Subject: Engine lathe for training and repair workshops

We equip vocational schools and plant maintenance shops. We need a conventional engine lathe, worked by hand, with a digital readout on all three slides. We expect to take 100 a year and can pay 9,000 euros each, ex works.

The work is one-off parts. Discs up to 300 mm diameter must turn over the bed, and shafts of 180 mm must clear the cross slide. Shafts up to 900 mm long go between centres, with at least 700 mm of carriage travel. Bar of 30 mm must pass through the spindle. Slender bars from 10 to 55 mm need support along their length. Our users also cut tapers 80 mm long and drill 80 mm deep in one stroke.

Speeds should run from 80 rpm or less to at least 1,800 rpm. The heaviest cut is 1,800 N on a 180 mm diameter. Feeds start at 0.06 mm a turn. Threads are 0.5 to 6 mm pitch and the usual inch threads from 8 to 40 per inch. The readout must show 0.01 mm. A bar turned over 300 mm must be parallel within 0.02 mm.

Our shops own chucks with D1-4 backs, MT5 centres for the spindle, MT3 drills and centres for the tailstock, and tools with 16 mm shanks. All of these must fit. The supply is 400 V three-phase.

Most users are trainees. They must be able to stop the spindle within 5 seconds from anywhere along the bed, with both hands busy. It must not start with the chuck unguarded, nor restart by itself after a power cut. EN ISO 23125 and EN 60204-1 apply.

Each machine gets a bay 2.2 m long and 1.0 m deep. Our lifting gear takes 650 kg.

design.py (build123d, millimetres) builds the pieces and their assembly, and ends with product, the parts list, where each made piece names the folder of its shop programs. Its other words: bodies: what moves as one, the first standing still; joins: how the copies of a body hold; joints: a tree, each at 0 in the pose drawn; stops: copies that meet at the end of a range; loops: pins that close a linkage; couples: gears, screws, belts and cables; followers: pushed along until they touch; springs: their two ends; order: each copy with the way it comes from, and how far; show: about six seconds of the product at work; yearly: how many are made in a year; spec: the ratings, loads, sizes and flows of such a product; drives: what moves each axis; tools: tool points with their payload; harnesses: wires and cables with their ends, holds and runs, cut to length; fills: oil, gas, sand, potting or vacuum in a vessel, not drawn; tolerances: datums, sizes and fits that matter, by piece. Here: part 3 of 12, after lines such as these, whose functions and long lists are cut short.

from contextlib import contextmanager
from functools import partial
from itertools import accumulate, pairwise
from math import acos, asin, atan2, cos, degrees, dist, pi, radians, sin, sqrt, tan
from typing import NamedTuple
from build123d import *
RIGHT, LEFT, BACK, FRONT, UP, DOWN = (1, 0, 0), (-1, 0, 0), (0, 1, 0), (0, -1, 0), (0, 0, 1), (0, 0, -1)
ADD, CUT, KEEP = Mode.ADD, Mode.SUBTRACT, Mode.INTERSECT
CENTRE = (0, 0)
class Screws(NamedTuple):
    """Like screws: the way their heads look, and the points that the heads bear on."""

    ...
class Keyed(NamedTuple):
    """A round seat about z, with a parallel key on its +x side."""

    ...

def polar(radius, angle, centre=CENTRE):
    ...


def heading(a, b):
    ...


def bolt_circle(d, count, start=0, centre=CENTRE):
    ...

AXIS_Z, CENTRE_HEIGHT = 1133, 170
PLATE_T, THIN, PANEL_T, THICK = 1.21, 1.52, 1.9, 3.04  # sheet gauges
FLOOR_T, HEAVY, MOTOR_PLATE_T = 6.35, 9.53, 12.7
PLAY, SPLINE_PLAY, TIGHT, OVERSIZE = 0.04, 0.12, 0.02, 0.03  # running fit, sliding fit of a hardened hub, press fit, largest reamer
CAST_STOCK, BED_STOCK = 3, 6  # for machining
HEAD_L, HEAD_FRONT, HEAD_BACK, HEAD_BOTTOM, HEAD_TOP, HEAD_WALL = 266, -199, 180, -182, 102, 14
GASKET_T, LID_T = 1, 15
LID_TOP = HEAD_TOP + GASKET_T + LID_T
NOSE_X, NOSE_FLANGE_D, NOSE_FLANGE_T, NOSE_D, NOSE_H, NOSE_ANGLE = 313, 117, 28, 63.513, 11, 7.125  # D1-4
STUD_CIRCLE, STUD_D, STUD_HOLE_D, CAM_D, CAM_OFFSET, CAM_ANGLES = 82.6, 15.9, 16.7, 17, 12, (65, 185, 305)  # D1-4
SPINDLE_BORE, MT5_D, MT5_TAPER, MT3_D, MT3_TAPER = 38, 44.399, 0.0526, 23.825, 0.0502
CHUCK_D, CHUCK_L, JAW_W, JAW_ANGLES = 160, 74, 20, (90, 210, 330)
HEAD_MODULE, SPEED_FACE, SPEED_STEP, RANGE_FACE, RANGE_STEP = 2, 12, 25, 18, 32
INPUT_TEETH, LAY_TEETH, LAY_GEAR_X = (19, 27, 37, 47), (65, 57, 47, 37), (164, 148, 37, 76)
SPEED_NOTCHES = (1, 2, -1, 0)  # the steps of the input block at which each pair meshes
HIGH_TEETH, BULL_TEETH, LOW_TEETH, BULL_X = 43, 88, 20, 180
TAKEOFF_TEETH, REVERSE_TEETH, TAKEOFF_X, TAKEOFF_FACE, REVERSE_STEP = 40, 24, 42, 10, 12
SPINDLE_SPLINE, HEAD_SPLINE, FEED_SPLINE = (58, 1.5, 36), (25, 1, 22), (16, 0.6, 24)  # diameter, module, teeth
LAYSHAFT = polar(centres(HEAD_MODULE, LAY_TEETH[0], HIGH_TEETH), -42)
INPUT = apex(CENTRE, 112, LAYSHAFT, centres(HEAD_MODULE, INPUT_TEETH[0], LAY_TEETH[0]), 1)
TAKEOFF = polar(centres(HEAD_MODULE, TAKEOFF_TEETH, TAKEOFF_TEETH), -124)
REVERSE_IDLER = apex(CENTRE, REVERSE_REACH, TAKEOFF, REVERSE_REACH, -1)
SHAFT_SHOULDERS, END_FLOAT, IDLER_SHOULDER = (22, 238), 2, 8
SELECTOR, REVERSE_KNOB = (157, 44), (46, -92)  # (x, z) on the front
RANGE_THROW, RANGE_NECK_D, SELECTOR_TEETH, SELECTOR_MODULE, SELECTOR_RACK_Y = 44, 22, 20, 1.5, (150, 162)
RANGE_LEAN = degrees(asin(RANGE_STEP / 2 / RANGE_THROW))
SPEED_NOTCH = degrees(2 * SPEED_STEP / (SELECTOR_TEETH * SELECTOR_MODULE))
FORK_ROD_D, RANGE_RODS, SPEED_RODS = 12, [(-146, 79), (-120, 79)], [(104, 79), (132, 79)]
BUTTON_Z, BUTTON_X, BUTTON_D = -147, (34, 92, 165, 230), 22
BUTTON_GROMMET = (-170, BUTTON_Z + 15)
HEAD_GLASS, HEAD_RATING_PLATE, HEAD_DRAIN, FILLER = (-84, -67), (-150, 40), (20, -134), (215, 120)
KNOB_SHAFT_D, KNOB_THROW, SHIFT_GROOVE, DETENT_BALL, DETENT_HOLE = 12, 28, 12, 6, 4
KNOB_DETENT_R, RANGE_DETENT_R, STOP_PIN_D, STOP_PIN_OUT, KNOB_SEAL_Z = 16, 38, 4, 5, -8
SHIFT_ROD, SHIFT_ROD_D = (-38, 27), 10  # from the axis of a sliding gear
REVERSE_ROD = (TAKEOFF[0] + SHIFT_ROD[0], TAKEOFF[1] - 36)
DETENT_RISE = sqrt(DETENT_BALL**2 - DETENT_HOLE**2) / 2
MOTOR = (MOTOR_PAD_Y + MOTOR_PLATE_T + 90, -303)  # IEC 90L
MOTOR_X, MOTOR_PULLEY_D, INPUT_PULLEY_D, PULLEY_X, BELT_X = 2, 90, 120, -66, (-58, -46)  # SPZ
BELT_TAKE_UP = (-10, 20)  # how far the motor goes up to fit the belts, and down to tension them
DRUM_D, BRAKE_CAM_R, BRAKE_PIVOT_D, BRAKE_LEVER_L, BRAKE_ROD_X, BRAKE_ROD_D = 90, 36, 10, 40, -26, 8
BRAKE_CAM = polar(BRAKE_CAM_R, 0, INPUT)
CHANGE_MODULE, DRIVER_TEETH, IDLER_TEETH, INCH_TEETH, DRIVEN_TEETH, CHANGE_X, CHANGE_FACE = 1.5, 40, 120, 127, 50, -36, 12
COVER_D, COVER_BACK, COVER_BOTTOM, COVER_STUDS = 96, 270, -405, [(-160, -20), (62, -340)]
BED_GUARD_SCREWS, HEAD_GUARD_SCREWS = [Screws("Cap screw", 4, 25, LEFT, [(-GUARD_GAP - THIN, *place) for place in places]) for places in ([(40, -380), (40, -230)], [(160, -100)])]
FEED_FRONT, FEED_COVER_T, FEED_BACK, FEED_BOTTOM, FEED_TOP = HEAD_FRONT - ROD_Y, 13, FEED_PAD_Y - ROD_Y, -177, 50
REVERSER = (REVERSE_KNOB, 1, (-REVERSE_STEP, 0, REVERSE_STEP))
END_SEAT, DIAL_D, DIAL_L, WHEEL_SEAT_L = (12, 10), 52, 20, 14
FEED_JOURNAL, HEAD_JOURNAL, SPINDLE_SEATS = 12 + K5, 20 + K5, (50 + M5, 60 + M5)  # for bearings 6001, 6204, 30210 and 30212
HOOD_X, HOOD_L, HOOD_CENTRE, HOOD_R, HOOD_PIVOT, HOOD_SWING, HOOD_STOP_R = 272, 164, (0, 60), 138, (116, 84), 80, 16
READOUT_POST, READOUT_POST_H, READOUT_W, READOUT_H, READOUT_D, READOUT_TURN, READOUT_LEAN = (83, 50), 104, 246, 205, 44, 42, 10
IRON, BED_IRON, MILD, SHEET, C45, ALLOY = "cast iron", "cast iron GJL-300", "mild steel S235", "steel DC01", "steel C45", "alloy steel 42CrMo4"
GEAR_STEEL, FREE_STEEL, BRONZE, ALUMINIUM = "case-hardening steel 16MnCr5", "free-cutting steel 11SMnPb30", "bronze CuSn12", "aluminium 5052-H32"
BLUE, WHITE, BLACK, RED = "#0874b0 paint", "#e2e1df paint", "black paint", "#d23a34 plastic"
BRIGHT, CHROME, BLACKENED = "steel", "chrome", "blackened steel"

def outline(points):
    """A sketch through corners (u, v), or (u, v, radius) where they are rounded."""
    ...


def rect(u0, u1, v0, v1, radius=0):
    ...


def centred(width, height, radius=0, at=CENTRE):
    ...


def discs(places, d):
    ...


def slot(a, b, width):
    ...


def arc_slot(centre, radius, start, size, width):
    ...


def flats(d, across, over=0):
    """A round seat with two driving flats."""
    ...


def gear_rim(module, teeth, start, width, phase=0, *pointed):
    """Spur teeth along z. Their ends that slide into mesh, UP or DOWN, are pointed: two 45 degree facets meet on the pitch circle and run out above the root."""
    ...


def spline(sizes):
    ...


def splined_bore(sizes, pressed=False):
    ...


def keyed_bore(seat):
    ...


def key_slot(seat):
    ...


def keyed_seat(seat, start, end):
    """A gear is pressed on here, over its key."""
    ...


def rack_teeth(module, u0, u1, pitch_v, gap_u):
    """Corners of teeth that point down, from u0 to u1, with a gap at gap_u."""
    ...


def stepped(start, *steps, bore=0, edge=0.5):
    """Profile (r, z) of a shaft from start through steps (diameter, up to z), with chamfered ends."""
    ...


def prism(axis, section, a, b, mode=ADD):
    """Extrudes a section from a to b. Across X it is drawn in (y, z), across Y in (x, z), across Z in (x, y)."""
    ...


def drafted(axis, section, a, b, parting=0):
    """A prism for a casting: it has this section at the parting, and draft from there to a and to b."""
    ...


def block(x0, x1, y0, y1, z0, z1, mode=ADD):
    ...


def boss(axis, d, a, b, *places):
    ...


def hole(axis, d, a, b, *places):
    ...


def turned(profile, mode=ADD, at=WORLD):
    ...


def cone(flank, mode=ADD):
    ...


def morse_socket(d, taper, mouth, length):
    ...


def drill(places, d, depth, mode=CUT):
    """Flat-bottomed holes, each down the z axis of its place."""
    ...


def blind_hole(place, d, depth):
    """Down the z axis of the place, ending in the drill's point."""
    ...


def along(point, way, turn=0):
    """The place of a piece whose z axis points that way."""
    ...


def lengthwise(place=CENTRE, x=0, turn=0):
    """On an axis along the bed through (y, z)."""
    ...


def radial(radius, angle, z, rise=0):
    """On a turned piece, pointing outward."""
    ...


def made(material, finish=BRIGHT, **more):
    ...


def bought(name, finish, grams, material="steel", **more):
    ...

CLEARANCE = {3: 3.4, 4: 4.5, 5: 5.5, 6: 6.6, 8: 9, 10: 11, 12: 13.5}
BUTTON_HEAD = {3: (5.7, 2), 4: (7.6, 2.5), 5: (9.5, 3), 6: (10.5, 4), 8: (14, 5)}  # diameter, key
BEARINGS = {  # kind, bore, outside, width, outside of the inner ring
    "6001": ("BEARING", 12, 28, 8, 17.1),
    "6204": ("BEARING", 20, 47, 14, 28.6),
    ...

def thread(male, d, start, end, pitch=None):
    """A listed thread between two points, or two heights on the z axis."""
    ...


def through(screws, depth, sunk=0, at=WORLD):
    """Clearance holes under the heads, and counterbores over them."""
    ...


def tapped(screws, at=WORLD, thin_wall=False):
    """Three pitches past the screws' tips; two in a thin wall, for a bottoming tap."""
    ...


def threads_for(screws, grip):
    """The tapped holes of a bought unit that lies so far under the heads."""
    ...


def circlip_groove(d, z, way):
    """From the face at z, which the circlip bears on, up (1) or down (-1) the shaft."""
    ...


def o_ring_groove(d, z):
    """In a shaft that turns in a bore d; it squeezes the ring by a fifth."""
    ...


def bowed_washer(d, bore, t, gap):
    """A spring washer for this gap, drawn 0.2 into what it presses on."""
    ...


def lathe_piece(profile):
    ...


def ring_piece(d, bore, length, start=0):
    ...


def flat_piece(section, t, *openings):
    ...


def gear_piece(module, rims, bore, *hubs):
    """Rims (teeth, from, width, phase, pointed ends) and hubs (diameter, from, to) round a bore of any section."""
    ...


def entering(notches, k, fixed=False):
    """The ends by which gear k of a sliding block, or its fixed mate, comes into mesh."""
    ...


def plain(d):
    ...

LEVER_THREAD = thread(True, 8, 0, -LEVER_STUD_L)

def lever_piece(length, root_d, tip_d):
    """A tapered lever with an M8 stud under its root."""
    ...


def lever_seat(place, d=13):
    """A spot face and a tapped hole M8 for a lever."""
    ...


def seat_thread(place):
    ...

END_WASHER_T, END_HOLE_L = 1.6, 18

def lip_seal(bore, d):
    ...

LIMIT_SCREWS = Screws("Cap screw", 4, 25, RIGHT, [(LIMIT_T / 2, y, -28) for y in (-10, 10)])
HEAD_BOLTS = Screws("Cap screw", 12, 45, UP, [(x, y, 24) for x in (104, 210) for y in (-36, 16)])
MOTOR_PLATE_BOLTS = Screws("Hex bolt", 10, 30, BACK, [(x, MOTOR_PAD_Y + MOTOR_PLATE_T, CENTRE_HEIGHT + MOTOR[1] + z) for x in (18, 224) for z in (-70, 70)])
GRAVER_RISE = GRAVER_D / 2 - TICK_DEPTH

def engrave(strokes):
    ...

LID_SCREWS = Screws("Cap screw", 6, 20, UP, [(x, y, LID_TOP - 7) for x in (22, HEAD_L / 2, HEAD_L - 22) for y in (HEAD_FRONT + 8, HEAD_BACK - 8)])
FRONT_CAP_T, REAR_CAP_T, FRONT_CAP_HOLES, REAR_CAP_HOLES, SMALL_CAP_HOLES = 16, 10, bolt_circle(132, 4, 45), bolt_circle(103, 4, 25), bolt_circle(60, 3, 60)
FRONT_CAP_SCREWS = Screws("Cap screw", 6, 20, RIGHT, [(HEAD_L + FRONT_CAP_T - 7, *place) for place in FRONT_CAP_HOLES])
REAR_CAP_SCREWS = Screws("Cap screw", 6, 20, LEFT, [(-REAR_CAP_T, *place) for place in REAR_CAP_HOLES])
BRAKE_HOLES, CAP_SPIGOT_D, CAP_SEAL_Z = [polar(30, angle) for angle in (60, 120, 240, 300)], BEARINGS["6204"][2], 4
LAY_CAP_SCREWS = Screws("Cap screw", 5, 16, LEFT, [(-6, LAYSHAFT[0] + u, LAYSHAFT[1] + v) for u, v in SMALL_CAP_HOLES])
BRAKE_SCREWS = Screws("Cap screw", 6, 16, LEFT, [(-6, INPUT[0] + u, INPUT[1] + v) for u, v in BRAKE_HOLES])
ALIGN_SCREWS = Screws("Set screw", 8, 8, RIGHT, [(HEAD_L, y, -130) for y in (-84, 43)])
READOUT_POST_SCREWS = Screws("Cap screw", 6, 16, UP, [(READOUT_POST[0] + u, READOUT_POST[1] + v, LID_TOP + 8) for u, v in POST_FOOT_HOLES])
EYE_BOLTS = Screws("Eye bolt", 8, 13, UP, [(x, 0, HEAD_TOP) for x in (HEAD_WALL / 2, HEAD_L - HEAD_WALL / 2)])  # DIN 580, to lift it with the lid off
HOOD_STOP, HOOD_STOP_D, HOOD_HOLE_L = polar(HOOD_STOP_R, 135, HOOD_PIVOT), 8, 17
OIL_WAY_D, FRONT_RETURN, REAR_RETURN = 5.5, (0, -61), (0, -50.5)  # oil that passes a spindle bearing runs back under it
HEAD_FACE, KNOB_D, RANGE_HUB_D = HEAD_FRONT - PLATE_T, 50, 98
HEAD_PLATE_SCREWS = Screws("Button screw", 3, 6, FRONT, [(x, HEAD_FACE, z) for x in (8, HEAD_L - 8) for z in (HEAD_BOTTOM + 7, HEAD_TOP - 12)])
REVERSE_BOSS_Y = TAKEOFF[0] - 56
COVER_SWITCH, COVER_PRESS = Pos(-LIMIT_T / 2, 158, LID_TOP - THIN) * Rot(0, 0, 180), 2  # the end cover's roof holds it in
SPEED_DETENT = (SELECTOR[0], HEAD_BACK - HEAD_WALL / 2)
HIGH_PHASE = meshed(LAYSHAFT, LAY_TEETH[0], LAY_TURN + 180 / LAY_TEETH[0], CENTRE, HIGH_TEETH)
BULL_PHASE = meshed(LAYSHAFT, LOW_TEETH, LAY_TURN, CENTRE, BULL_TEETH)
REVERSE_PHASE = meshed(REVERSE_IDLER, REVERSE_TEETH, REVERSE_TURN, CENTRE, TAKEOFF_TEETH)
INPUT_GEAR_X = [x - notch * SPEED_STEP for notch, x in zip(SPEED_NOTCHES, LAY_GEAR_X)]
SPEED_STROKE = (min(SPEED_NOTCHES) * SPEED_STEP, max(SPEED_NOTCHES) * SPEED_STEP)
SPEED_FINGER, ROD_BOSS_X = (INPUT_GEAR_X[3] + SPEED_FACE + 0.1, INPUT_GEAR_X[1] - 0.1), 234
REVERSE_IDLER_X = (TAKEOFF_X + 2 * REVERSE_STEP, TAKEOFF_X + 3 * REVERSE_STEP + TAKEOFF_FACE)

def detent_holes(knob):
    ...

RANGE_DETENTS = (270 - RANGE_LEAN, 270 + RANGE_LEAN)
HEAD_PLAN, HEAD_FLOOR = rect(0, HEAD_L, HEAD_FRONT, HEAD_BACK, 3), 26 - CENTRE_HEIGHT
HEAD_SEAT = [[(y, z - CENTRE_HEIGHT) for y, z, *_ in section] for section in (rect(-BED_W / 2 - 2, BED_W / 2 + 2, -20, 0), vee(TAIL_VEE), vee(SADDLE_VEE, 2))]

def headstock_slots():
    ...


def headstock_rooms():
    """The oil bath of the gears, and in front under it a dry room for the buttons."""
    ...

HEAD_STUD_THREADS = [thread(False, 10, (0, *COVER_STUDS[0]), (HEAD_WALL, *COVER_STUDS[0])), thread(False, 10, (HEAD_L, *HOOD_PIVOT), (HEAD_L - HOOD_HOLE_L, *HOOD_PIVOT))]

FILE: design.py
@made(IRON, WHITE, threads=HEAD_STUD_THREADS + threads_for(EYE_BOLTS, 0))
def make_headstock():
    left, right, front, back = HEAD_WALL, HEAD_L - HEAD_WALL, HEAD_FRONT + HEAD_WALL, HEAD_BACK - HEAD_WALL
    rear_width, front_width = BEARINGS["30210"][3], BEARINGS["30212"][3]
    rods = RANGE_RODS + SPEED_RODS
    on_bed = Pos(0, 0, -CENTRE_HEIGHT)
    with BuildPart() as part:
        prism("Z", HEAD_PLAN, HEAD_BOTTOM, HEAD_TOP)
        add(headstock_rooms(), mode=CUT)
        hole("X", 12, 0, left + 8, BUTTON_GROMMET)
        for section in HEAD_SEAT:
            prism("X", section, 0, HEAD_L, CUT)
        boss("X", 116, left, 24)
        boss("X", 30, left, 24, REVERSE_IDLER)
        boss("X", 136, 234, right)
        boss("X", 68, left, SHAFT_SHOULDERS[0], LAYSHAFT, INPUT)
        boss("X", 68, SHAFT_SHOULDERS[1], right, LAYSHAFT, INPUT)
        boss("X", 40, -22, SHAFT_SHOULDERS[0], TAKEOFF)
        for pair in (RANGE_RODS, SPEED_RODS):
            prism("X", slot(*pair, 28), ROD_BOSS_X, right)
        boss("Y", 28, front, REVERSE_BOSS_Y, REVERSE_KNOB)
        hole("X", 82, 0, 30)
        hole("X", 90, 0, rear_width)
        hole("X", 100, 230, HEAD_L)
        hole("X", 110, HEAD_L - front_width, HEAD_L)
        hole("X", OIL_WAY_D, 230, HEAD_L, FRONT_RETURN)
        hole("X", OIL_WAY_D, 0, 24, REAR_RETURN)
        hole("X", 47, 0, right + END_FLOAT, LAYSHAFT, INPUT)
        hole("X", BRAKE_PIVOT_D, 0, 9, BRAKE_CAM)
        turned([(0, -22), (14, -22), (14, -6), (12, -6), (12, 14), (14, 14), (14, 24), (0, 24)], CUT, lengthwise(TAKEOFF))
        hole("X", 14, 0, 24, REVERSE_IDLER)
        hole("X", FORK_ROD_D, 0, 246, *rods)
        hole("X", FORK_ROD_D + 4, 0, left, *rods)
        hole("X", SHIFT_ROD_D, 0, left, REVERSE_ROD)
        hole("Y", RANGE_NECK_D, HEAD_FRONT, front, SELECTOR)
        hole("Y", KNOB_SHAFT_D, back, HEAD_BACK - 2, SELECTOR)
        hole("Y", KNOB_SHAFT_D, HEAD_FRONT, REVERSE_BOSS_Y, REVERSE_KNOB)
        hole("Z", DETENT_BALL + 0.2, SELECTOR[1], HEAD_TOP, SPEED_DETENT)
        hole("Z", 8, SELECTOR[1] + 21, HEAD_TOP, SPEED_DETENT)
        hole("X", 20, right, HEAD_L, HEAD_GLASS)
        hole("X", 16, 0, left + 6, HEAD_DRAIN)
        hole("X", 10, 0, left, COVER_STUDS[0])
        hole("X", 10, HEAD_L - HOOD_HOLE_L, HEAD_L, HOOD_PIVOT)
        hole("X", HOOD_STOP_D, HEAD_L - 10, HEAD_L, HOOD_STOP)
        for groove in headstock_slots():
            prism("Y", groove, HEAD_FRONT, HEAD_FRONT + STOP_PIN_OUT, CUT)
        hole("Y", DETENT_HOLE, HEAD_FRONT, HEAD_FRONT + 2, *detent_holes(REVERSER), *[polar(RANGE_DETENT_R, angle, SELECTOR) for angle in RANGE_DETENTS])
        through(HEAD_BOLTS, 24, 2, on_bed)
        for screws in (LID_SCREWS, FRONT_CAP_SCREWS, REAR_CAP_SCREWS, LAY_CAP_SCREWS, BRAKE_SCREWS, ALIGN_SCREWS, EYE_BOLTS, HEAD_PLATE_SCREWS, HEAD_GUARD_SCREWS):
            tapped(screws, thin_wall=screws is ALIGN_SCREWS)
        tapped(CABINET_SCREWS, CABINET)
        tapped(LIMIT_SCREWS, COVER_SWITCH * Pos(0, 0, COVER_PRESS))
    return part.part


@made("cork", "cork")
def make_lid_gasket():
    room = rect(HEAD_WALL, HEAD_L - HEAD_WALL, HEAD_FRONT + HEAD_WALL, HEAD_BACK - HEAD_WALL, 6)
    return flat_piece(HEAD_PLAN, GASKET_T, room, discs([head[:2] for head in LID_SCREWS.heads], CLEARANCE[6]))


LID_JOINT = LID_TOP - LID_T


def lid_recess():
    recess = drafted("Z", rect(24, HEAD_L - 24, HEAD_FRONT + 24, HEAD_BACK - 24, 12), LID_JOINT - CAST_STOCK, LID_JOINT + 3, LID_JOINT - CAST_STOCK)
    return recess.fillet(2.5, recess.edges().group_by(Axis.Z)[-1])


@made(IRON, WHITE)
def make_headstock_lid():
    with BuildPart() as part:
        prism("Z", HEAD_PLAN, LID_JOINT, LID_TOP)
        chamfer(part.edges().group_by(Axis.Z)[-1], 1.5)
        add(lid_recess(), mode=CUT)
        through(LID_SCREWS, LID_T, 7)
        hole("Z", 16, LID_TOP - LID_T, LID_TOP, FILLER)
        tapped(READOUT_POST_SCREWS, thin_wall=True)
        tapped(MAGNET_SCREWS)
    return part.part


@made("rubber NBR", "grey rubber")
def make_tool_mat():
    return flat_piece(rect(18, HEAD_L - 18, HEAD_FRONT + 24, HEAD_BACK - 24, 6), 3, discs([READOUT_POST], 74), discs([FILLER], 26))


@made(ALUMINIUM, "#d3dadd paint")
def make_headstock_plate():  # comes off over the knobs, to reach the buttons
    buttons = discs([(x, BUTTON_Z) for x in BUTTON_X], BUTTON_D + 0.5)  # IEC 60947-5-1, 22 mm
    screws = discs([(x, z) for x, _, z in HEAD_PLATE_SCREWS.heads], CLEARANCE[HEAD_PLATE_SCREWS.d])
    return flat_piece(rect(3, HEAD_L - 3, HEAD_BOTTOM + 1, HEAD_TOP - 4, 2), PLATE_T, buttons, screws, discs([SELECTOR], RANGE_HUB_D + 1), discs([REVERSE_KNOB], KNOB_D + 1))


def cam_places(offset):
    """On the nose flange's rim, beside each stud."""
    return [radial(NOSE_FLANGE_D / 2, angle, NOSE_X - NOSE_FLANGE_T / 2) * Pos(0, offset, 0) for angle in CAM_ANGLES]


# From its release a cam is turned 135 degrees clockwise. Its eccentric lobe then wedges in the stud's notch at 4 degrees, in the next
# 15 draws the chuck onto taper and face, and locks itself. Angles count from the way that the stud is drawn.
CAM_SWING, CAM_DRAW, CAM_RESERVE, CAM_LOBE_AT, CAM_BEARS_AT = 135, 15, 25, 20, -40
CAM_LOBE_D, CAM_LOBE_Z, CAM_THROW, STUD_NOTCH_D, STUD_STRETCH = 15.6, (-25, -9.4), 0.6, 19, 0.03
CAM_DEPTH, CAM_TOP, CAM_BORE_L, CAM_JOURNAL_D, CAM_SPRING_SEAT = 31, -4, 25.6, 14, -21
CAM_SHOULDER, CAM_SCREW_OFFSET, CAM_SCREW_ROOM = 8.5, CAM_OFFSET + 12.5, 11
STUD_NOTCH = polar((CAM_LOBE_D - STUD_NOTCH_D) / 2 - STUD_STRETCH, CAM_BEARS_AT, polar(CAM_THROW, CAM_LOBE_AT))
CAM_SCREW_SEATS = [place * Pos(0, 0, -CAM_SHOULDER) for place in cam_places(CAM_SCREW_OFFSET)]
STUD_PLACES = [polar(STUD_CIRCLE / 2, angle) for angle in CAM_ANGLES]
NOSE_TIP_R = NOSE_D / 2 - NOSE_H * tan(radians(NOSE_ANGLE))
NOSE_TAPER = [(NOSE_D / 2, NOSE_X), (NOSE_TIP_R, NOSE_X + NOSE_H)]  # D1-4 short taper
NOSE_SOCKET = morse_socket(MT5_D, MT5_TAPER, NOSE_X + NOSE_H, -118)  # MT5
COLLAR_L, LOCKNUT_L = 12, 11


@made(ALLOY, threads=[thread(True, 50, -38, -8, 1.5)])
def make_spindle():
    tail, splines, run_out, tip = -92, (36, 228), 242, NOSE_X + NOSE_H  # the front seat is no longer than its bearing, which leaves the range block its stroke
    with BuildPart() as part:
        turned(stepped(tail, (47, -38), (50, -8), (SPINDLE_SEATS[0], splines[0]), (51, run_out), (SPINDLE_SEATS[1], HEAD_L), (78, NOSE_X - NOSE_FLANGE_T), (NOSE_FLANGE_D, NOSE_X), edge=1))
        cone(NOSE_TAPER)
        prism("Z", spline(SPINDLE_SPLINE), *splines)
        hole("Z", SPINDLE_BORE, tail, tip)
        cone(NOSE_SOCKET, CUT)
        for place in STUD_PLACES:
            blind_hole(Pos(*place, NOSE_X), STUD_HOLE_D, NOSE_FLANGE_T)
        drill(cam_places(CAM_OFFSET), CAM_D, CAM_BORE_L)
        drill(cam_places(CAM_OFFSET), CAM_JOURNAL_D, DETENT_SPRING_L - CAM_SPRING_SEAT)
        drill(cam_places(CAM_SCREW_OFFSET), CAM_SCREW_ROOM, CAM_SHOULDER)
        drill(CAM_SCREW_SEATS, 6, 11)
    return part.part


@made(ALLOY, BLACKENED)
def make_nose_cam():
    with BuildPart() as part:
        turned(stepped(-CAM_DEPTH, (CAM_JOURNAL_D - PLAY, CAM_LOBE_Z[1]), (CAM_D - PLAY, CAM_TOP)))
        boss("Z", CAM_LOBE_D, *CAM_LOBE_Z, polar(CAM_THROW, CAM_LOBE_AT - CAM_SWING))
        prism("Z", centred(7, 7, 1.6), CAM_TOP - 7, CAM_TOP, CUT)
        hole("Y", STUD_HOLE_D, -CAM_D, CAM_D, (CAM_OFFSET, (STUD_CIRCLE - NOSE_FLANGE_D) / 2))  # lets the stud pass
        hole("Z", DETENT_BALL + 0.2, -CAM_DEPTH, CAM_SPRING_SEAT)
        # A spring presses this recess against a screw's head, which keeps the cam in and stops it at its release.
        prism("Z", arc_slot(CENTRE, CAM_SCREW_OFFSET - CAM_OFFSET, 180, CAM_SWING + CAM_RESERVE, BUTTON_HEAD[6][0] + 0.06), -CAM_SHOULDER, CAM_TOP, CUT)
    return part.part


@made(IRON, WHITE)
def make_front_cap():
    with BuildPart() as part:
        turned([(44, 0), (75, 0), (75, FRONT_CAP_T, 3), (39.3, FRONT_CAP_T), (39.3, 11), (42, 11), (42, 7), (39.3, 7), (39.3, 2), (44, 2)])  # labyrinth
        prism("Z", slot((0, -36), FRONT_RETURN, OIL_WAY_D + 2), 0, 11, CUT)
        hole("Z", CLEARANCE[6], 0, FRONT_CAP_T, *FRONT_CAP_HOLES)
        hole("Z", 11, FRONT_CAP_T - 7, FRONT_CAP_T, *FRONT_CAP_HOLES)
    return part.part


@made(IRON)
def make_rear_cap():
    with BuildPart() as part:
        turned([(38, 0), (58, 0), (58, -REAR_CAP_T), (33.3, -REAR_CAP_T), (33.3, -3), (38, -3)])
        prism("Z", slot((0, -30), REAR_RETURN, OIL_WAY_D + 2), -3, 0, CUT)
        hole("Z", CLEARANCE[6], -REAR_CAP_T, 0, *REAR_CAP_HOLES)
    return part.part


@made(C45)
def make_spindle_collar():
    return lathe_piece(stepped(-COLLAR_L, (66, 0), bore=50 + PLAY))


@bought("locknut KM10 M50x1.5", BLACKENED, 140, threads=[thread(False, 50, 0, LOCKNUT_L, 1.5)])
def make_locknut():
    with BuildPart() as part:
        turned(stepped(0, (70, LOCKNUT_L), bore=50, edge=1.5))
        with PolarLocations(35, 4):
            Box(5, 6, 3 * LOCKNUT_L, mode=CUT)
    return part.part


BULL_SEAT = Keyed(75, 8, BULL_X + 1, 16)


@made(GEAR_STEEL)
def make_high_gear():
    end = BULL_X + RANGE_FACE
    with BuildPart() as part:
        gear_rim(HEAD_MODULE, HIGH_TEETH, LAY_GEAR_X[0], SPEED_FACE, HIGH_PHASE, DOWN)
        boss("Z", 80, LAY_GEAR_X[0], BULL_X)
        keyed_seat(BULL_SEAT, BULL_X, end + 6)
        circlip_groove(BULL_SEAT.d, end, 1)
        prism("Z", splined_bore(SPINDLE_SPLINE), LAY_GEAR_X[0], end + 6, CUT)
    return part.part


@made(GEAR_STEEL)
def make_bull_gear():
    return gear_piece(HEAD_MODULE, [(BULL_TEETH, BULL_X, RANGE_FACE, BULL_PHASE, UP)], keyed_bore(BULL_SEAT))


@made(GEAR_STEEL)
def make_spindle_feed_gear():
    end = REVERSE_IDLER_X[1]
    rims = [(TAKEOFF_TEETH, TAKEOFF_X, TAKEOFF_FACE, 0, UP), (TAKEOFF_TEETH, end - TAKEOFF_FACE, TAKEOFF_FACE, REVERSE_PHASE)]
    return gear_piece(HEAD_MODULE, rims, splined_bore(SPINDLE_SPLINE, pressed=True), (68, TAKEOFF_X, end))


@made(C45)
def make_layshaft():
    with BuildPart() as part:
        turned(stepped(SHAFT_SHOULDERS[0] - 14, (HEAD_JOURNAL, SHAFT_SHOULDERS[1] + 14)))
        prism("Z", spline(HEAD_SPLINE), *SHAFT_SHOULDERS)
    return part.part


def lay_gear(k):
    """Its hub reaches to the gear on its left."""
    start = max([SHAFT_SHOULDERS[0]] + [x + SPEED_FACE for x in LAY_GEAR_X if x < LAY_GEAR_X[k]])
    hubs = [(28, start, start + 2), (32, start + 2, LAY_GEAR_X[k])] if start == SHAFT_SHOULDERS[0] else [(32, start, LAY_GEAR_X[k])]
    return gear_piece(HEAD_MODULE, [(LAY_TEETH[k], LAY_GEAR_X[k], SPEED_FACE, 180 / LAY_TEETH[k], *entering(SPEED_NOTCHES, k, fixed=True))], splined_bore(HEAD_SPLINE), *hubs)


@made(GEAR_STEEL)
def make_lay_gear_65():
    return lay_gear(0)


@made(GEAR_STEEL)
def make_lay_gear_57():
    return lay_gear(1)


@made(GEAR_STEEL)
def make_lay_gear_47():
    return lay_gear(2)


@made(GEAR_STEEL)
def make_lay_gear_37():
    return lay_gear(3)


@made(GEAR_STEEL)
def make_low_pinion():
    end = SHAFT_SHOULDERS[1]
    return gear_piece(HEAD_MODULE, [(LOW_TEETH, BULL_X + RANGE_STEP, RANGE_FACE, 0, DOWN)], splined_bore(HEAD_SPLINE), (32, LAY_GEAR_X[0] + SPEED_FACE, end - 2), (28, end - 2, end))


@made(IRON)
def make_layshaft_cap():
    with BuildPart() as part:
        turned(stepped(-6, (70, 0), (CAP_SPIGOT_D - PLAY, 8)))
        o_ring_groove(CAP_SPIGOT_D, CAP_SEAL_Z)
        hole("Z", 38, 4, 8)
        hole("Z", CLEARANCE[5], -6, 0, *SMALL_CAP_HOLES)
    return part.part


@bought("ball bearing preload washer 46.5 x 40 x 0.5", BLACKENED, 2, "spring steel", flexible=True)
def make_bearing_spring():  # holds a shaft against its cap
    return bowed_washer(46.5, 40, 0.5, END_FLOAT)


PULLEY_HUB_D, PULLEY_HUB_X = 45, PULLEY_X - 14  # the input pulley's key also carries the brake's torque
PULLEY_SEAT, PULLEY_W = Keyed(18, 6, PULLEY_HUB_X + 3, 36), 28


@made(C45)
def make_input_shaft():
    with BuildPart() as part:
        turned(stepped(PULLEY_HUB_X + 0.5, (PULLEY_SEAT.d - TIGHT, PULLEY_X + PULLEY_W), (HEAD_JOURNAL, SHAFT_SHOULDERS[1] + 14)))
        prism("Z", spline(HEAD_SPLINE), *SHAFT_SHOULDERS)
        key_slot(PULLEY_SEAT)
        hole("Z", 6, PULLEY_HUB_X, PULLEY_HUB_X + END_HOLE_L)
    return part.part


INPUT_SEAT, INPUT_HUB_D = Keyed(35, 5, INPUT_GEAR_X[2] + 2, 45), 45
INPUT_RIMS = [(teeth, INPUT_GEAR_X[k], SPEED_FACE, 0, *entering(SPEED_NOTCHES, k)) for k, teeth in enumerate(INPUT_TEETH)]


@made(GEAR_STEEL)
def make_input_sleeve():
    start, shoulder, end = INPUT_GEAR_X[2] - 5, INPUT_GEAR_X[1] + SPEED_FACE, INPUT_GEAR_X[0] + SPEED_FACE
    with BuildPart() as part:
        gear_rim(HEAD_MODULE, *INPUT_RIMS[0])
        boss("Z", 32, shoulder, INPUT_GEAR_X[0])
        boss("Z", INPUT_SEAT.d + 4, shoulder, shoulder + 3)
        keyed_seat(INPUT_SEAT, start, shoulder)
        circlip_groove(INPUT_SEAT.d, INPUT_GEAR_X[2], -1)
        prism("Z", splined_bore(HEAD_SPLINE), start, end, CUT)
    return part.part


@made(GEAR_STEEL)
def make_input_gear_37():
    return gear_piece(HEAD_MODULE, [INPUT_RIMS[2]], keyed_bore(INPUT_SEAT), (INPUT_HUB_D, INPUT_GEAR_X[2], INPUT_GEAR_X[3]))


@made(GEAR_STEEL)
def make_input_gear_47():
    return gear_piece(HEAD_MODULE, [INPUT_RIMS[3]], keyed_bore(INPUT_SEAT), (INPUT_HUB_D, INPUT_GEAR_X[3], INPUT_GEAR_X[1]))


@made(GEAR_STEEL)
def make_input_gear_27():
    return gear_piece(HEAD_MODULE, [INPUT_RIMS[1]], keyed_bore(INPUT_SEAT))


@made(C45)
def make_fork_rod():  # its shoulder stops the speed fork
    return lathe_piece(stepped(0, (FORK_ROD_D + 4 + TIGHT, HEAD_WALL), (FORK_ROD_D + 3.8, SPEED_FINGER[0] + SPEED_STROKE[0]), (FORK_ROD_D - PLAY, 245)))


SELECTOR_PITCH_Z, SPEED_RACK_H = SELECTOR[1] + SELECTOR_MODULE * SELECTOR_TEETH / 2, 20
SPEED_RACK_SCREWS = Screws("Cap screw", 4, 16, BACK, [(x, SELECTOR_RACK_Y[1] - 5, 71) for x in (110, 170)])


@made(IRON)
def make_speed_fork():
    start, stop = SPEED_FINGER[0], ROD_BOSS_X - SPEED_STROKE[1]
    with BuildPart() as part:
        block(start, stop, 92, SELECTOR_RACK_Y[0], 66, 92)
        block(*SPEED_FINGER, 92, 134, INPUT[1] + 6, 66)
        hole("X", INPUT_HUB_D + 1, *SPEED_FINGER, INPUT)
        hole("X", FORK_ROD_D + OVERSIZE, start, stop, *SPEED_RODS)
        tapped(SPEED_RACK_SCREWS)
    return part.part


@made(C45)
def make_speed_rack(toothed=True):
    start, end, tips = SPEED_FINGER[1], SELECTOR[0] - SPEED_STROKE[0] + 11, SELECTOR_PITCH_Z - SELECTOR_MODULE
    teeth = rack_teeth(SELECTOR_MODULE, start, end, SELECTOR_PITCH_Z, SELECTOR[0]) if toothed else [(start, tips), (end, tips)]
    with BuildPart() as part:
        prism("Y", [*teeth, (end, tips + SPEED_RACK_H), (start, tips + SPEED_RACK_H)], *SELECTOR_RACK_Y)
        through(SPEED_RACK_SCREWS, 7, 5)
    return part.part


RANGE_PIN, RANGE_SEAT = polar(RANGE_THROW, 90 + RANGE_LEAN, SELECTOR), (21, 18)
RANGE_CRANK_Y, RANGE_JAW = HEAD_FRONT + HEAD_WALL + 0.1, (BULL_X - 0.1, BULL_X + RANGE_FACE + 0.1)


@made(IRON)
def make_range_fork():
    left, right, front = RANGE_PIN[0] - 12, ROD_BOSS_X - RANGE_STEP, RANGE_CRANK_Y + HEAVY + 1
    with BuildPart() as part:
        block(left, right, front, -106, 60, 96)
        prism("X", [(-142, 70), (-142, 60), (-130, 60, 8), (-130, 30), (-104, 0), (-76, 0), (-66, 40), (-106, 60, 10), (-106, 70)], BULL_X - 6, right)
        hole("X", HEAD_MODULE * (BULL_TEETH + 4), *RANGE_JAW)
        block(RANGE_PIN[0] - 4.03, RANGE_PIN[0] + 4.03, front, front + 12, 60, 96, CUT)
        hole("X", FORK_ROD_D + OVERSIZE, left, right, *RANGE_RODS)
    return part.part


@made(MILD, BLACKENED)
def make_range_crank():
    return flat_piece([(-18, -18, 12), (RANGE_THROW + 10, -10, 8), (RANGE_THROW + 10, 10, 8), (-18, 18, 12)], HEAVY, flats(*RANGE_SEAT), discs([(RANGE_THROW, 0)], 8))


RANGE_HUB_H, DETENT_DEPTH = 26, 18
RANGE_LEVER_SEAT, SPEED_LEVER_SEAT = radial(41, 0, 15, 12), radial(28, 0, 15, 30)


@made(FREE_STEEL, "#9a9c9e paint", threads=seat_thread(RANGE_LEVER_SEAT))
def make_range_hub():
    neck = HEAD_FRONT - RANGE_CRANK_Y
    with BuildPart() as part:
        turned([(0, neck), ((RANGE_NECK_D - PLAY) / 2, neck), ((RANGE_NECK_D - PLAY) / 2, 0), (RANGE_HUB_D / 2, 0), (RANGE_HUB_D / 2, 5), (40, RANGE_HUB_H, 4), (0, RANGE_HUB_H)])
        prism("Z", flats(*RANGE_SEAT, TIGHT), neck - HEAVY, neck)
        o_ring_groove(RANGE_NECK_D, KNOB_SEAL_Z)
        hole("Z", KNOB_SHAFT_D, neck - HEAVY, RANGE_HUB_H)
        hole("Z", DETENT_BALL + 0.2, 0, DETENT_DEPTH, (-RANGE_DETENT_R, 0))
        hole("Z", STOP_PIN_D, 0, 8, (RANGE_DETENT_R, 0))
        lever_seat(RANGE_LEVER_SEAT)
    return part.part


@made(FREE_STEEL, CHROME, threads=seat_thread(SPEED_LEVER_SEAT))
def make_speed_hub():
    with BuildPart() as part:
        turned([(0, 0), (36, 0), (30, 32, 5), (21, 32), (21, 31), (0, 31)])
        prism("Z", flats(*END_SEAT), 0, WHEEL_SEAT_L, CUT)
        hole("Z", END_SEAT[1] - 0.2, 0, WHEEL_SEAT_L + 4)  # room for the broach's chips
        lever_seat(SPEED_LEVER_SEAT)
    return part.part


@made(FREE_STEEL, CHROME, threads=[LEVER_THREAD])
def make_long_lever():
    return lever_piece(82, 12, 19)


@made(FREE_STEEL, CHROME, threads=[LEVER_THREAD])
def make_short_lever():
    return lever_piece(64, 11, 16)


SELECTOR_FRONT = HEAD_FRONT - RANGE_HUB_H
SELECTOR_PIN_Y = SELECTOR_RACK_Y[0] - 7
SELECTOR_CLIP = -(RANGE_CRANK_Y + HEAVY + 1.5)  # a circlip behind the range hub keeps the shaft in


@made(C45)
def make_selector_shaft():
    with BuildPart() as part:
        turned(stepped(2.1 - HEAD_BACK, (KNOB_SHAFT_D - PLAY, -SELECTOR_FRONT), (END_SEAT[1] - 1, 1 - SELECTOR_FRONT)))
        prism("Z", flats(*END_SEAT, TIGHT), -SELECTOR_FRONT, WHEEL_SEAT_L - 0.5 - SELECTOR_FRONT)
        o_ring_groove(KNOB_SHAFT_D, -HEAD_FACE)
        circlip_groove(KNOB_SHAFT_D, SELECTOR_CLIP, 1)
        hole("X", 4, -7, 7, (0, -SELECTOR_PIN_Y))
        for k in SPEED_NOTCHES:
            blind_hole(radial(KNOB_SHAFT_D / 2, 180 + k * SPEED_NOTCH, -SPEED_DETENT[1]), DETENT_HOLE, 1.5)
    return part.part


@made(C45)
def make_selector_pinion():
    back, front = -SELECTOR_RACK_Y[1], -SELECTOR_RACK_Y[0]
    with BuildPart() as part:
        add(gear_piece(SELECTOR_MODULE, [(SELECTOR_TEETH, back, front - back, 0)], plain(KNOB_SHAFT_D), (24, HEAD_WALL - HEAD_BACK + 0.1, front + 13)))
        hole("X", 4, -13, 13, (0, -SELECTOR_PIN_Y))
    return part.part


CHANGE_END = CHANGE_X - CHANGE_FACE


def change_gear_seat():
    """The shaft end that takes a change gear and its screw."""
    prism("Z", flats(*END_SEAT, -PLAY), CHANGE_END + 0.5, CHANGE_X + CHANGE_FACE)
    hole("Z", 6, CHANGE_END, CHANGE_END + END_HOLE_L)


@made(C45)
def make_takeoff_shaft():
    with BuildPart() as part:
        boss("Z", FEED_JOURNAL, CHANGE_X + CHANGE_FACE, SHAFT_SHOULDERS[0])
        prism("Z", spline(FEED_SPLINE), SHAFT_SHOULDERS[0], 80)
        change_gear_seat()
    return part.part


@made(GEAR_STEEL)
def make_takeoff_gear():
    groove = REVERSE_KNOB[0] - REVERSE_STEP - SHIFT_GROOVE / 2
    hubs = [(52, groove - 3, groove), (30, groove, groove + SHIFT_GROOVE), (52, groove + SHIFT_GROOVE, TAKEOFF_X)]
    return gear_piece(HEAD_MODULE, [(TAKEOFF_TEETH, TAKEOFF_X, TAKEOFF_FACE, 0, UP, DOWN)], splined_bore(FEED_SPLINE), *hubs)


def idler_bore(start, end):
    """Takes a bearing 6001 at each end."""
    _, _, outside, width, _ = BEARINGS["6001"]
    hole("Z", outside - 4, start, end)
    hole("Z", outside, start, start + width)
    hole("Z", outside, start + width + IDLER_SHOULDER, end)


REVERSE_HUB_X = REVERSE_IDLER_X[1] - 2 * BEARINGS["6001"][3] - IDLER_SHOULDER


@made(GEAR_STEEL)
def make_reverse_idler():
    with BuildPart() as part:
        gear_rim(HEAD_MODULE, REVERSE_TEETH, REVERSE_IDLER_X[0], REVERSE_STEP + TAKEOFF_FACE, 0, DOWN)
        boss("Z", 36, REVERSE_HUB_X, REVERSE_IDLER_X[0])
        idler_bore(REVERSE_HUB_X, REVERSE_IDLER_X[1])
    return part.part


@made(C45)
def make_reverse_stud():
    end = REVERSE_IDLER_X[1] - 0.3
    with BuildPart() as part:
        turned(stepped(1, (14 + TIGHT, 24), (17, REVERSE_HUB_X), (12, end)))
        hole("Z", 6, end - END_HOLE_L, end)
    return part.part


KNOB_H, KNOB_SCREW_Z = 38, 12


def selector_crank(wall):
    """A knob's shaft; the crank arm is pressed on its flats behind the wall."""
    with BuildPart() as part:
        turned(stepped(-wall - 1, (END_SEAT[1] - 1, -wall), (KNOB_SHAFT_D - PLAY, 22)))
        prism("Z", flats(*END_SEAT, TIGHT), -wall - FLOOR_T, -wall)
        block(-7, -5, -6, 6, KNOB_SCREW_Z - 6, 22, CUT)
        o_ring_groove(KNOB_SHAFT_D, KNOB_SEAL_Z)
    return part.part


@made(MILD)
def make_crank_arm():
    return flat_piece([(-12, -12, 10), (KNOB_THROW + 9, -8, 7), (KNOB_THROW + 9, 8, 7), (-12, 12, 10)], FLOOR_T, flats(*END_SEAT), discs([(KNOB_THROW, 0)], 8))


REVERSE_WALL, FEED_KNOB_WALL = REVERSE_BOSS_Y - HEAD_FRONT + 0.1, FEED_COVER_T + 0.1


@made(FREE_STEEL)
def make_reverse_crank():
    return selector_crank(REVERSE_WALL)


def shifter_fork(groove, hub_d, gear_d, rod_z):
    """About the gear's axis: a blade for the groove, a bore for the rod, and a slot for the crank's pin."""
    half, front, blade = 17, -49.3, groove / 2 - 0.05
    with BuildPart() as part:
        block(-half, half, front, SHIFT_ROD[0] + 7, -16, rod_z + 8)
        hole("X", gear_d + 1.5, -half, half)
        prism("X", [(front, -16), (-6, -16), (-6, 16), (SHIFT_ROD[0] + 7, rod_z + 8), (front, rod_z + 8)], -blade, blade)
        hole("X", hub_d + 0.4, -half, half)
        hole("X", SHIFT_ROD_D, -half, half, (SHIFT_ROD[0], rod_z))
        block(-4.03, 4.03, front, front + 4.6, -16, rod_z + 8, CUT)
    return part.part


@made(BRONZE, "bronze")
def make_reverse_fork():
    return shifter_fork(SHIFT_GROOVE, 30, HEAD_MODULE * (TAKEOFF_TEETH + 2), TAKEOFF[1] - REVERSE_ROD[1])


KNOB_POINTER = [[(x, 0, KNOB_H - 1 + GRAVER_RISE) for x in (0, 13)]]


@made("aluminium 6061-T6", "aluminium")
def make_selector_knob():
    with BuildPart() as part:
        turned([(0, 0), (KNOB_D / 2, 0), (KNOB_D / 2, 17), (22, 20), (21, KNOB_H, 3), (15, KNOB_H), (15, KNOB_H - 1), (0, KNOB_H - 1)])
        hole("Z", 6.35, 21, KNOB_H, *bolt_circle(47, 12, 15))
        hole("Z", KNOB_SHAFT_D, 0, 24)
        hole("Z", DETENT_BALL + 0.2, 0, DETENT_DEPTH, (KNOB_DETENT_R, 0))
        hole("Z", STOP_PIN_D, 0, 8, (-KNOB_DETENT_R, 0))
        hole("X", 6, -26, 0, (0, KNOB_SCREW_Z))
        engrave(KNOB_POINTER)
    return part.part


@bought("BALL 6", BRIGHT, 1)
def make_detent_ball():
    with BuildPart() as part:
        Sphere(DETENT_BALL / 2)
    return part.part

DETENT_COIL, DETENT_SPRING_D = (1, 7, 3.5), 5.8  # wire, active coils, how much longer it is when free; it presses with 46 N
SPRING_FOOT = DETENT_RISE + sqrt(DETENT_BALL**2 - (DETENT_SPRING_D - 2 * DETENT_COIL[0]) ** 2) / 2  # where it stands on its ball
DETENT_SPRING_L = DETENT_DEPTH - SPRING_FOOT


@made("spring steel")
def make_detent_spring():
    return ring_piece(DETENT_SPRING_D, DETENT_SPRING_D - 2 * DETENT_COIL[0], DETENT_SPRING_L)


# ---- Buttons: 22 mm devices, each held by its ring nut

DEVICE_THREAD = [thread(True, BUTTON_D, 0, -12, 1)]


def device_body(bezel_d, bezel_h, bore=0):
    with BuildPart() as part:
        turned(stepped(-42, (20, -12), (BUTTON_D, 0), (bezel_d, bezel_h), edge=1))
        if bore:
            hole("Z", bore + 0.1, -12, bezel_h)
    return part.part


@bought("ring nut M22x1", "black plastic", 3, "PA6", threads=[thread(False, BUTTON_D, 0, 6, 1)])
def make_ring_nut():
    return ring_piece(29, BUTTON_D, 6)


@bought("pilot lamp 22 mm 24 V 0.5 W", "#8c8a80 plastic", 20, "PC", threads=DEVICE_THREAD)
def make_pilot_lamp():
    with BuildPart() as part:
        add(device_body(28, 4))
        turned([(0, 4), (10, 4), (10, 13, 5), (0, 13)])
    return part.part


PUMP_SWITCH, STOP_BUTTON, JOG_BUTTON = "selector switch 22 mm 24 V 3 A", "emergency stop button 22 mm 24 V 3 A", "push button 22 mm 24 V 3 A"


@bought(PUMP_SWITCH, "black plastic", 35, "PA6", threads=DEVICE_THREAD)
def make_selector_switch():
    return device_body(30, 7, 12)


@bought(PUMP_SWITCH, "black plastic", 6, "PA6")
def make_selector_switch_grip():
    with BuildPart() as part:
        turned(stepped(-12, (12, 7), (24, 12)))
        prism("Z", rect(-20, 12, -4, 4, 3), 12, 26)
    return part.part


@bought(STOP_BUTTON, "#e8d060 plastic", 45, "PA6", threads=DEVICE_THREAD)
def make_stop_button():
    return device_body(48, 4, 18)


@bought(STOP_BUTTON, RED, 15, "PA6")
def make_stop_mushroom():
    return lathe_piece([(0, -8), (9, -8), (9, 20), (21, 22), (21, 34, 7), (0, 36)])


@bought(JOG_BUTTON, CHROME, 35, "zinc", threads=DEVICE_THREAD)
def make_jog_button():
    return device_body(29, 9, 18)


@bought(JOG_BUTTON, "#2f6b3a plastic", 4, "PA6")
def make_jog_cap():
    return lathe_piece(stepped(-8, (18, 12), edge=1))


# ---- Chuck, from its back face

CHUCK = "three-jaw scroll chuck 160, D1-4"
JAW_IN, JAW_L, JAW_TRAVEL = 8, 64, (-6, 20)


def jaw_section(play):
    half, top = JAW_W / 2 + play, CHUCK_L
    side = [(half + 4, top - 20 - play), (half + 4, top - 12 + play), (half, top - 12 + play), (half, top)]
    return side + [(-u, v) for u, v in side[::-1]]


@bought(CHUCK, BRIGHT, 8600)
def make_chuck():
    on_nose = Pos(0, 0, -NOSE_X)
    pinions = [radial(CHUCK_D / 2, angle, 54) for angle in CAM_ANGLES]
    with BuildPart() as part:
        turned([(NOSE_D / 2, 0), (70, 0), (CHUCK_D / 2, 6), (CHUCK_D / 2, CHUCK_L, 2), (20, CHUCK_L), (20, NOSE_H + 2), (NOSE_TIP_R, NOSE_H + 2), (NOSE_TIP_R, NOSE_H)])
        boss("Z", STUD_D, 1 - NOSE_FLANGE_T, 0, *STUD_PLACES)
        drill([on_nose * place * Pos(STUD_NOTCH) for place in cam_places(CAM_OFFSET)], STUD_NOTCH_D, CAM_DEPTH)
        for angle in JAW_ANGLES:
            extrude(Rot(0, 0, angle) * (Plane.YZ * outline(jaw_section(PLAY))), CHUCK_D, dir=(*polar(1, angle), 0), mode=CUT)
        drill(pinions, 20, 2)
        with Locations(*pinions):
            Box(10, 10, 28, mode=CUT)
    return part.part


@bought(CHUCK, BRIGHT, 330)
def make_chuck_jaw():
    out, top, step = JAW_IN + JAW_L, CHUCK_L + 33, 11
    with BuildPart() as part:
        prism("X", jaw_section(0), JAW_IN, out)
        prism("Y", [(JAW_IN, CHUCK_L), (out, CHUCK_L), (out, top - 2 * step), (out - 20, top - 2 * step), (out - 20, top - step), (out - 40, top - step), (out - 40, top), (JAW_IN, top)], -JAW_W / 2, JAW_W / 2)
        for side in (-1, 1):
            prism("Z", [(JAW_IN, side * 1.5), (JAW_IN + 9, side * 15), (JAW_IN, side * 15)], 0, top, CUT)
    return part.part


# ======== Motor, belts, brake and change gears

MOTOR_GLAND = along((40, 96, -10), LEFT)
MOTOR_UNIT = "three-phase motor IEC 90L B3, 400 V 1500 W, 1400 rpm"
MOTOR_BOLTS = Screws("Hex bolt", 8, 25, BACK, [(x, -80, z) for x in (56, 181) for z in (-70, 70)])  # IEC 90L feet
AT_MOTOR, MOTOR_SEAT = Pos(MOTOR_X, *MOTOR), Keyed(24, 8, -45, 40)


@bought(MOTOR_UNIT, "grey paint", 15600, "aluminium")
def make_motor():
    with BuildPart() as part:
        turned([(12.6, 0), (60, 0), (76, 14), (76, 205), (87, 205), (87, 280, 18), (0, 280), (0, 60), (12.6, 60)], at=lengthwise())
        with Locations(lengthwise(x=112)), PolarLocations(80, 15, -105, 225):
            Box(14, 3, 176)
        block(40, 197, -90, -80, -86, 86)
        block(40, 197, -80, -55, -50, 50)
        prism("Y", centred(96, 96, 8, (100, 0)), 60, 128)
        turned(stepped(-14, (19, 0)), at=MOTOR_GLAND)
        through(MOTOR_BOLTS, 10)
    return part.part


@bought(MOTOR_UNIT, BRIGHT, 400)
def make_motor_shaft():
    with BuildPart() as part:
        turned(stepped(-50, (MOTOR_SEAT.d, 0), (25, 60)))
        prism("X", slot((0, -41), (0, -9), 8), 8, 15)
    return part.part


@made(MILD, WHITE)
def make_motor_plate():  # a spanner reaches its bolts from above and below, beside the motor's feet
    bolts = [(x, z - MOTOR[1] - CENTRE_HEIGHT) for x, _, z in MOTOR_PLATE_BOLTS.heads]
    slots = [slot(*[(x, z + down) for down in BELT_TAKE_UP], CLEARANCE[10]) for x, z in bolts]
    rim = [(0, -98, 6), (36, -98, 6), (36, -86, 5), (206, -86, 5), (206, -98, 6), (242, -98, 6), (242, 106, 6), (0, 106, 6)]
    return flat_piece(rim, MOTOR_PLATE_T, discs([(MOTOR_X + x, z) for x, _, z in MOTOR_BOLTS.heads], MOTOR_BOLTS.d), *slots)


def belt_section(pitch_d, z, depth):
    """SPZ: 9.7 wide at the rim, 2 over the pitch line."""
    rim, top = pitch_d / 2 + 2, 9.7 / 2
    foot = top - depth * tan(radians(19))
    return [(rim, z - top), (rim, z + top), (rim - depth, z + foot), (rim - depth, z - foot)]


MOTOR_PULLEY_SCREW_X = -22


def keyway(seat, start, end):
    block(0, seat.roof, -seat.width / 2, seat.width / 2, start, end, CUT)


@made(IRON)
def make_motor_pulley():
    end = MOTOR_X - 10
    with BuildPart() as part:
        turned(stepped(PULLEY_X, (MOTOR_PULLEY_D + 4, PULLEY_X + PULLEY_W), (50, end), bore=MOTOR_SEAT.d + TIGHT))
        for x in BELT_X:
            turned(belt_section(MOTOR_PULLEY_D, x, 11), CUT)
        keyway(MOTOR_SEAT, PULLEY_X, end)
        hole("X", 6, 0, 26, (0, MOTOR_PULLEY_SCREW_X))
    return part.part


@made(IRON)
def make_input_pulley(keyed=True):
    with BuildPart() as part:
        turned(stepped(PULLEY_HUB_X, (PULLEY_HUB_D, PULLEY_X), (INPUT_PULLEY_D + 4, PULLEY_X + PULLEY_W), (104, -16), bore=PULLEY_SEAT.d))
        hole("Z", DRUM_D, PULLEY_X + PULLEY_W, 0)
        for x in BELT_X:
            turned(belt_section(INPUT_PULLEY_D, x, 11), CUT)
        if keyed:
            keyway(PULLEY_SEAT, PULLEY_HUB_X, 0)
    return part.part


@bought("V-belt SPZ 975", "black rubber", 70, "rubber")
def make_belt():
    large, small, line = INPUT_PULLEY_D / 2, MOTOR_PULLEY_D / 2, heading(INPUT, MOTOR)
    spread = degrees(acos((large - small) / dist(INPUT, MOTOR)))
    with BuildPart() as part:
        for centre, radius, start, wrap, other, other_radius in ((INPUT, large, line + spread, 360 - 2 * spread, MOTOR, small), (MOTOR, small, line - spread, 2 * spread, INPUT, large)):
            section = Pos(*centre) * Rot(0, 0, start) * (Plane.XZ * outline(belt_section(2 * radius, 0, 8)))
            revolve(section, Axis((*centre, 0), UP), wrap)
            span = Vector(polar(other_radius, start, other)) - Vector(polar(radius, start, centre))
            extrude(section, span.length, dir=span.normalized())
    return part.part


# The brake, about the input shaft: the pedal's rod turns a flat cam, which spreads two shoes in the pulley's drum
LINING_GAP, LINING_T = 0.5, 3
BRAKE_PLATE_T, BRAKE_CAM_SEAT, BRAKE_LEVER_Z, SHOE_Z = 6, (14, 8), -13, (-35, -18)
ANCHOR, ANCHOR_D, ANCHOR_SEAT_D, SHOE_EYE_D, SHOE_HOOK = (-32, 12), 12, 10, 19, (19, 17)
ANCHOR_PAD_X, ANCHOR_PAD_Z = -21, SHOE_Z[1] + 0.1  # a pad of the plate holds the anchor pins right up to the shoes
LINING_R, SHOE_MIDDLE = DRUM_D / 2 - LINING_GAP, sum(SHOE_Z) / 2


@made(IRON)
def make_brake_plate():  # also the cap of the input shaft's bearing
    cam = (BRAKE_CAM_R, 0)
    with BuildPart() as part:
        turned(stepped(-BRAKE_PLATE_T, (96, 0), (CAP_SPIGOT_D - PLAY, 8), bore=24))
        boss("Z", DRUM_D - 2, ANCHOR_PAD_Z, -BRAKE_PLATE_T)
        block(ANCHOR_PAD_X, DRUM_D, -DRUM_D, DRUM_D, ANCHOR_PAD_Z, -BRAKE_PLATE_T, CUT)
        o_ring_groove(CAP_SPIGOT_D, CAP_SEAL_Z)
        hole("Z", 35, -BRAKE_PLATE_T, 7 - BRAKE_PLATE_T)
        hole("Z", 38, 5, 8)
        hole("Z", BRAKE_CAM_SEAT[0], -BRAKE_PLATE_T, 0, cam)
        hole("Z", BRAKE_CAM_SEAT[0] + 4, -2, 0, cam)
        hole("Z", ANCHOR_SEAT_D, ANCHOR_PAD_Z, 0, ANCHOR, (ANCHOR[0], -ANCHOR[1]))
        hole("Z", CLEARANCE[BRAKE_SCREWS.d], -BRAKE_PLATE_T, 0, *BRAKE_HOLES)
    return part.part


@bought("shaft seal 20x35x7", "black rubber", 8, "rubber NBR")
def make_input_seal():
    return lip_seal(20, 35)


@made(ALLOY, BLACKENED)
def make_brake_cam():
    d, across = BRAKE_CAM_SEAT
    with BuildPart() as part:
        turned(stepped(SHOE_Z[0], (d - PLAY, -1.9), (d + 3, -0.1), (BRAKE_PIVOT_D - PLAY, 7)))
        for side in (-1, 1):
            block(-d, d, side * across / 2, side * d, SHOE_Z[0], BRAKE_LEVER_Z + FLOOR_T, CUT)
    return part.part


@made(ALLOY, BLACKENED)
def make_anchor_pin():
    with BuildPart() as part:
        turned(stepped(SHOE_Z[0] - 2.5, (ANCHOR_D - PLAY, ANCHOR_PAD_Z), (ANCHOR_SEAT_D + TIGHT, -0.5), edge=0.3))
        circlip_groove(ANCHOR_D, SHOE_Z[0] - 0.1, -1)
    return part.part
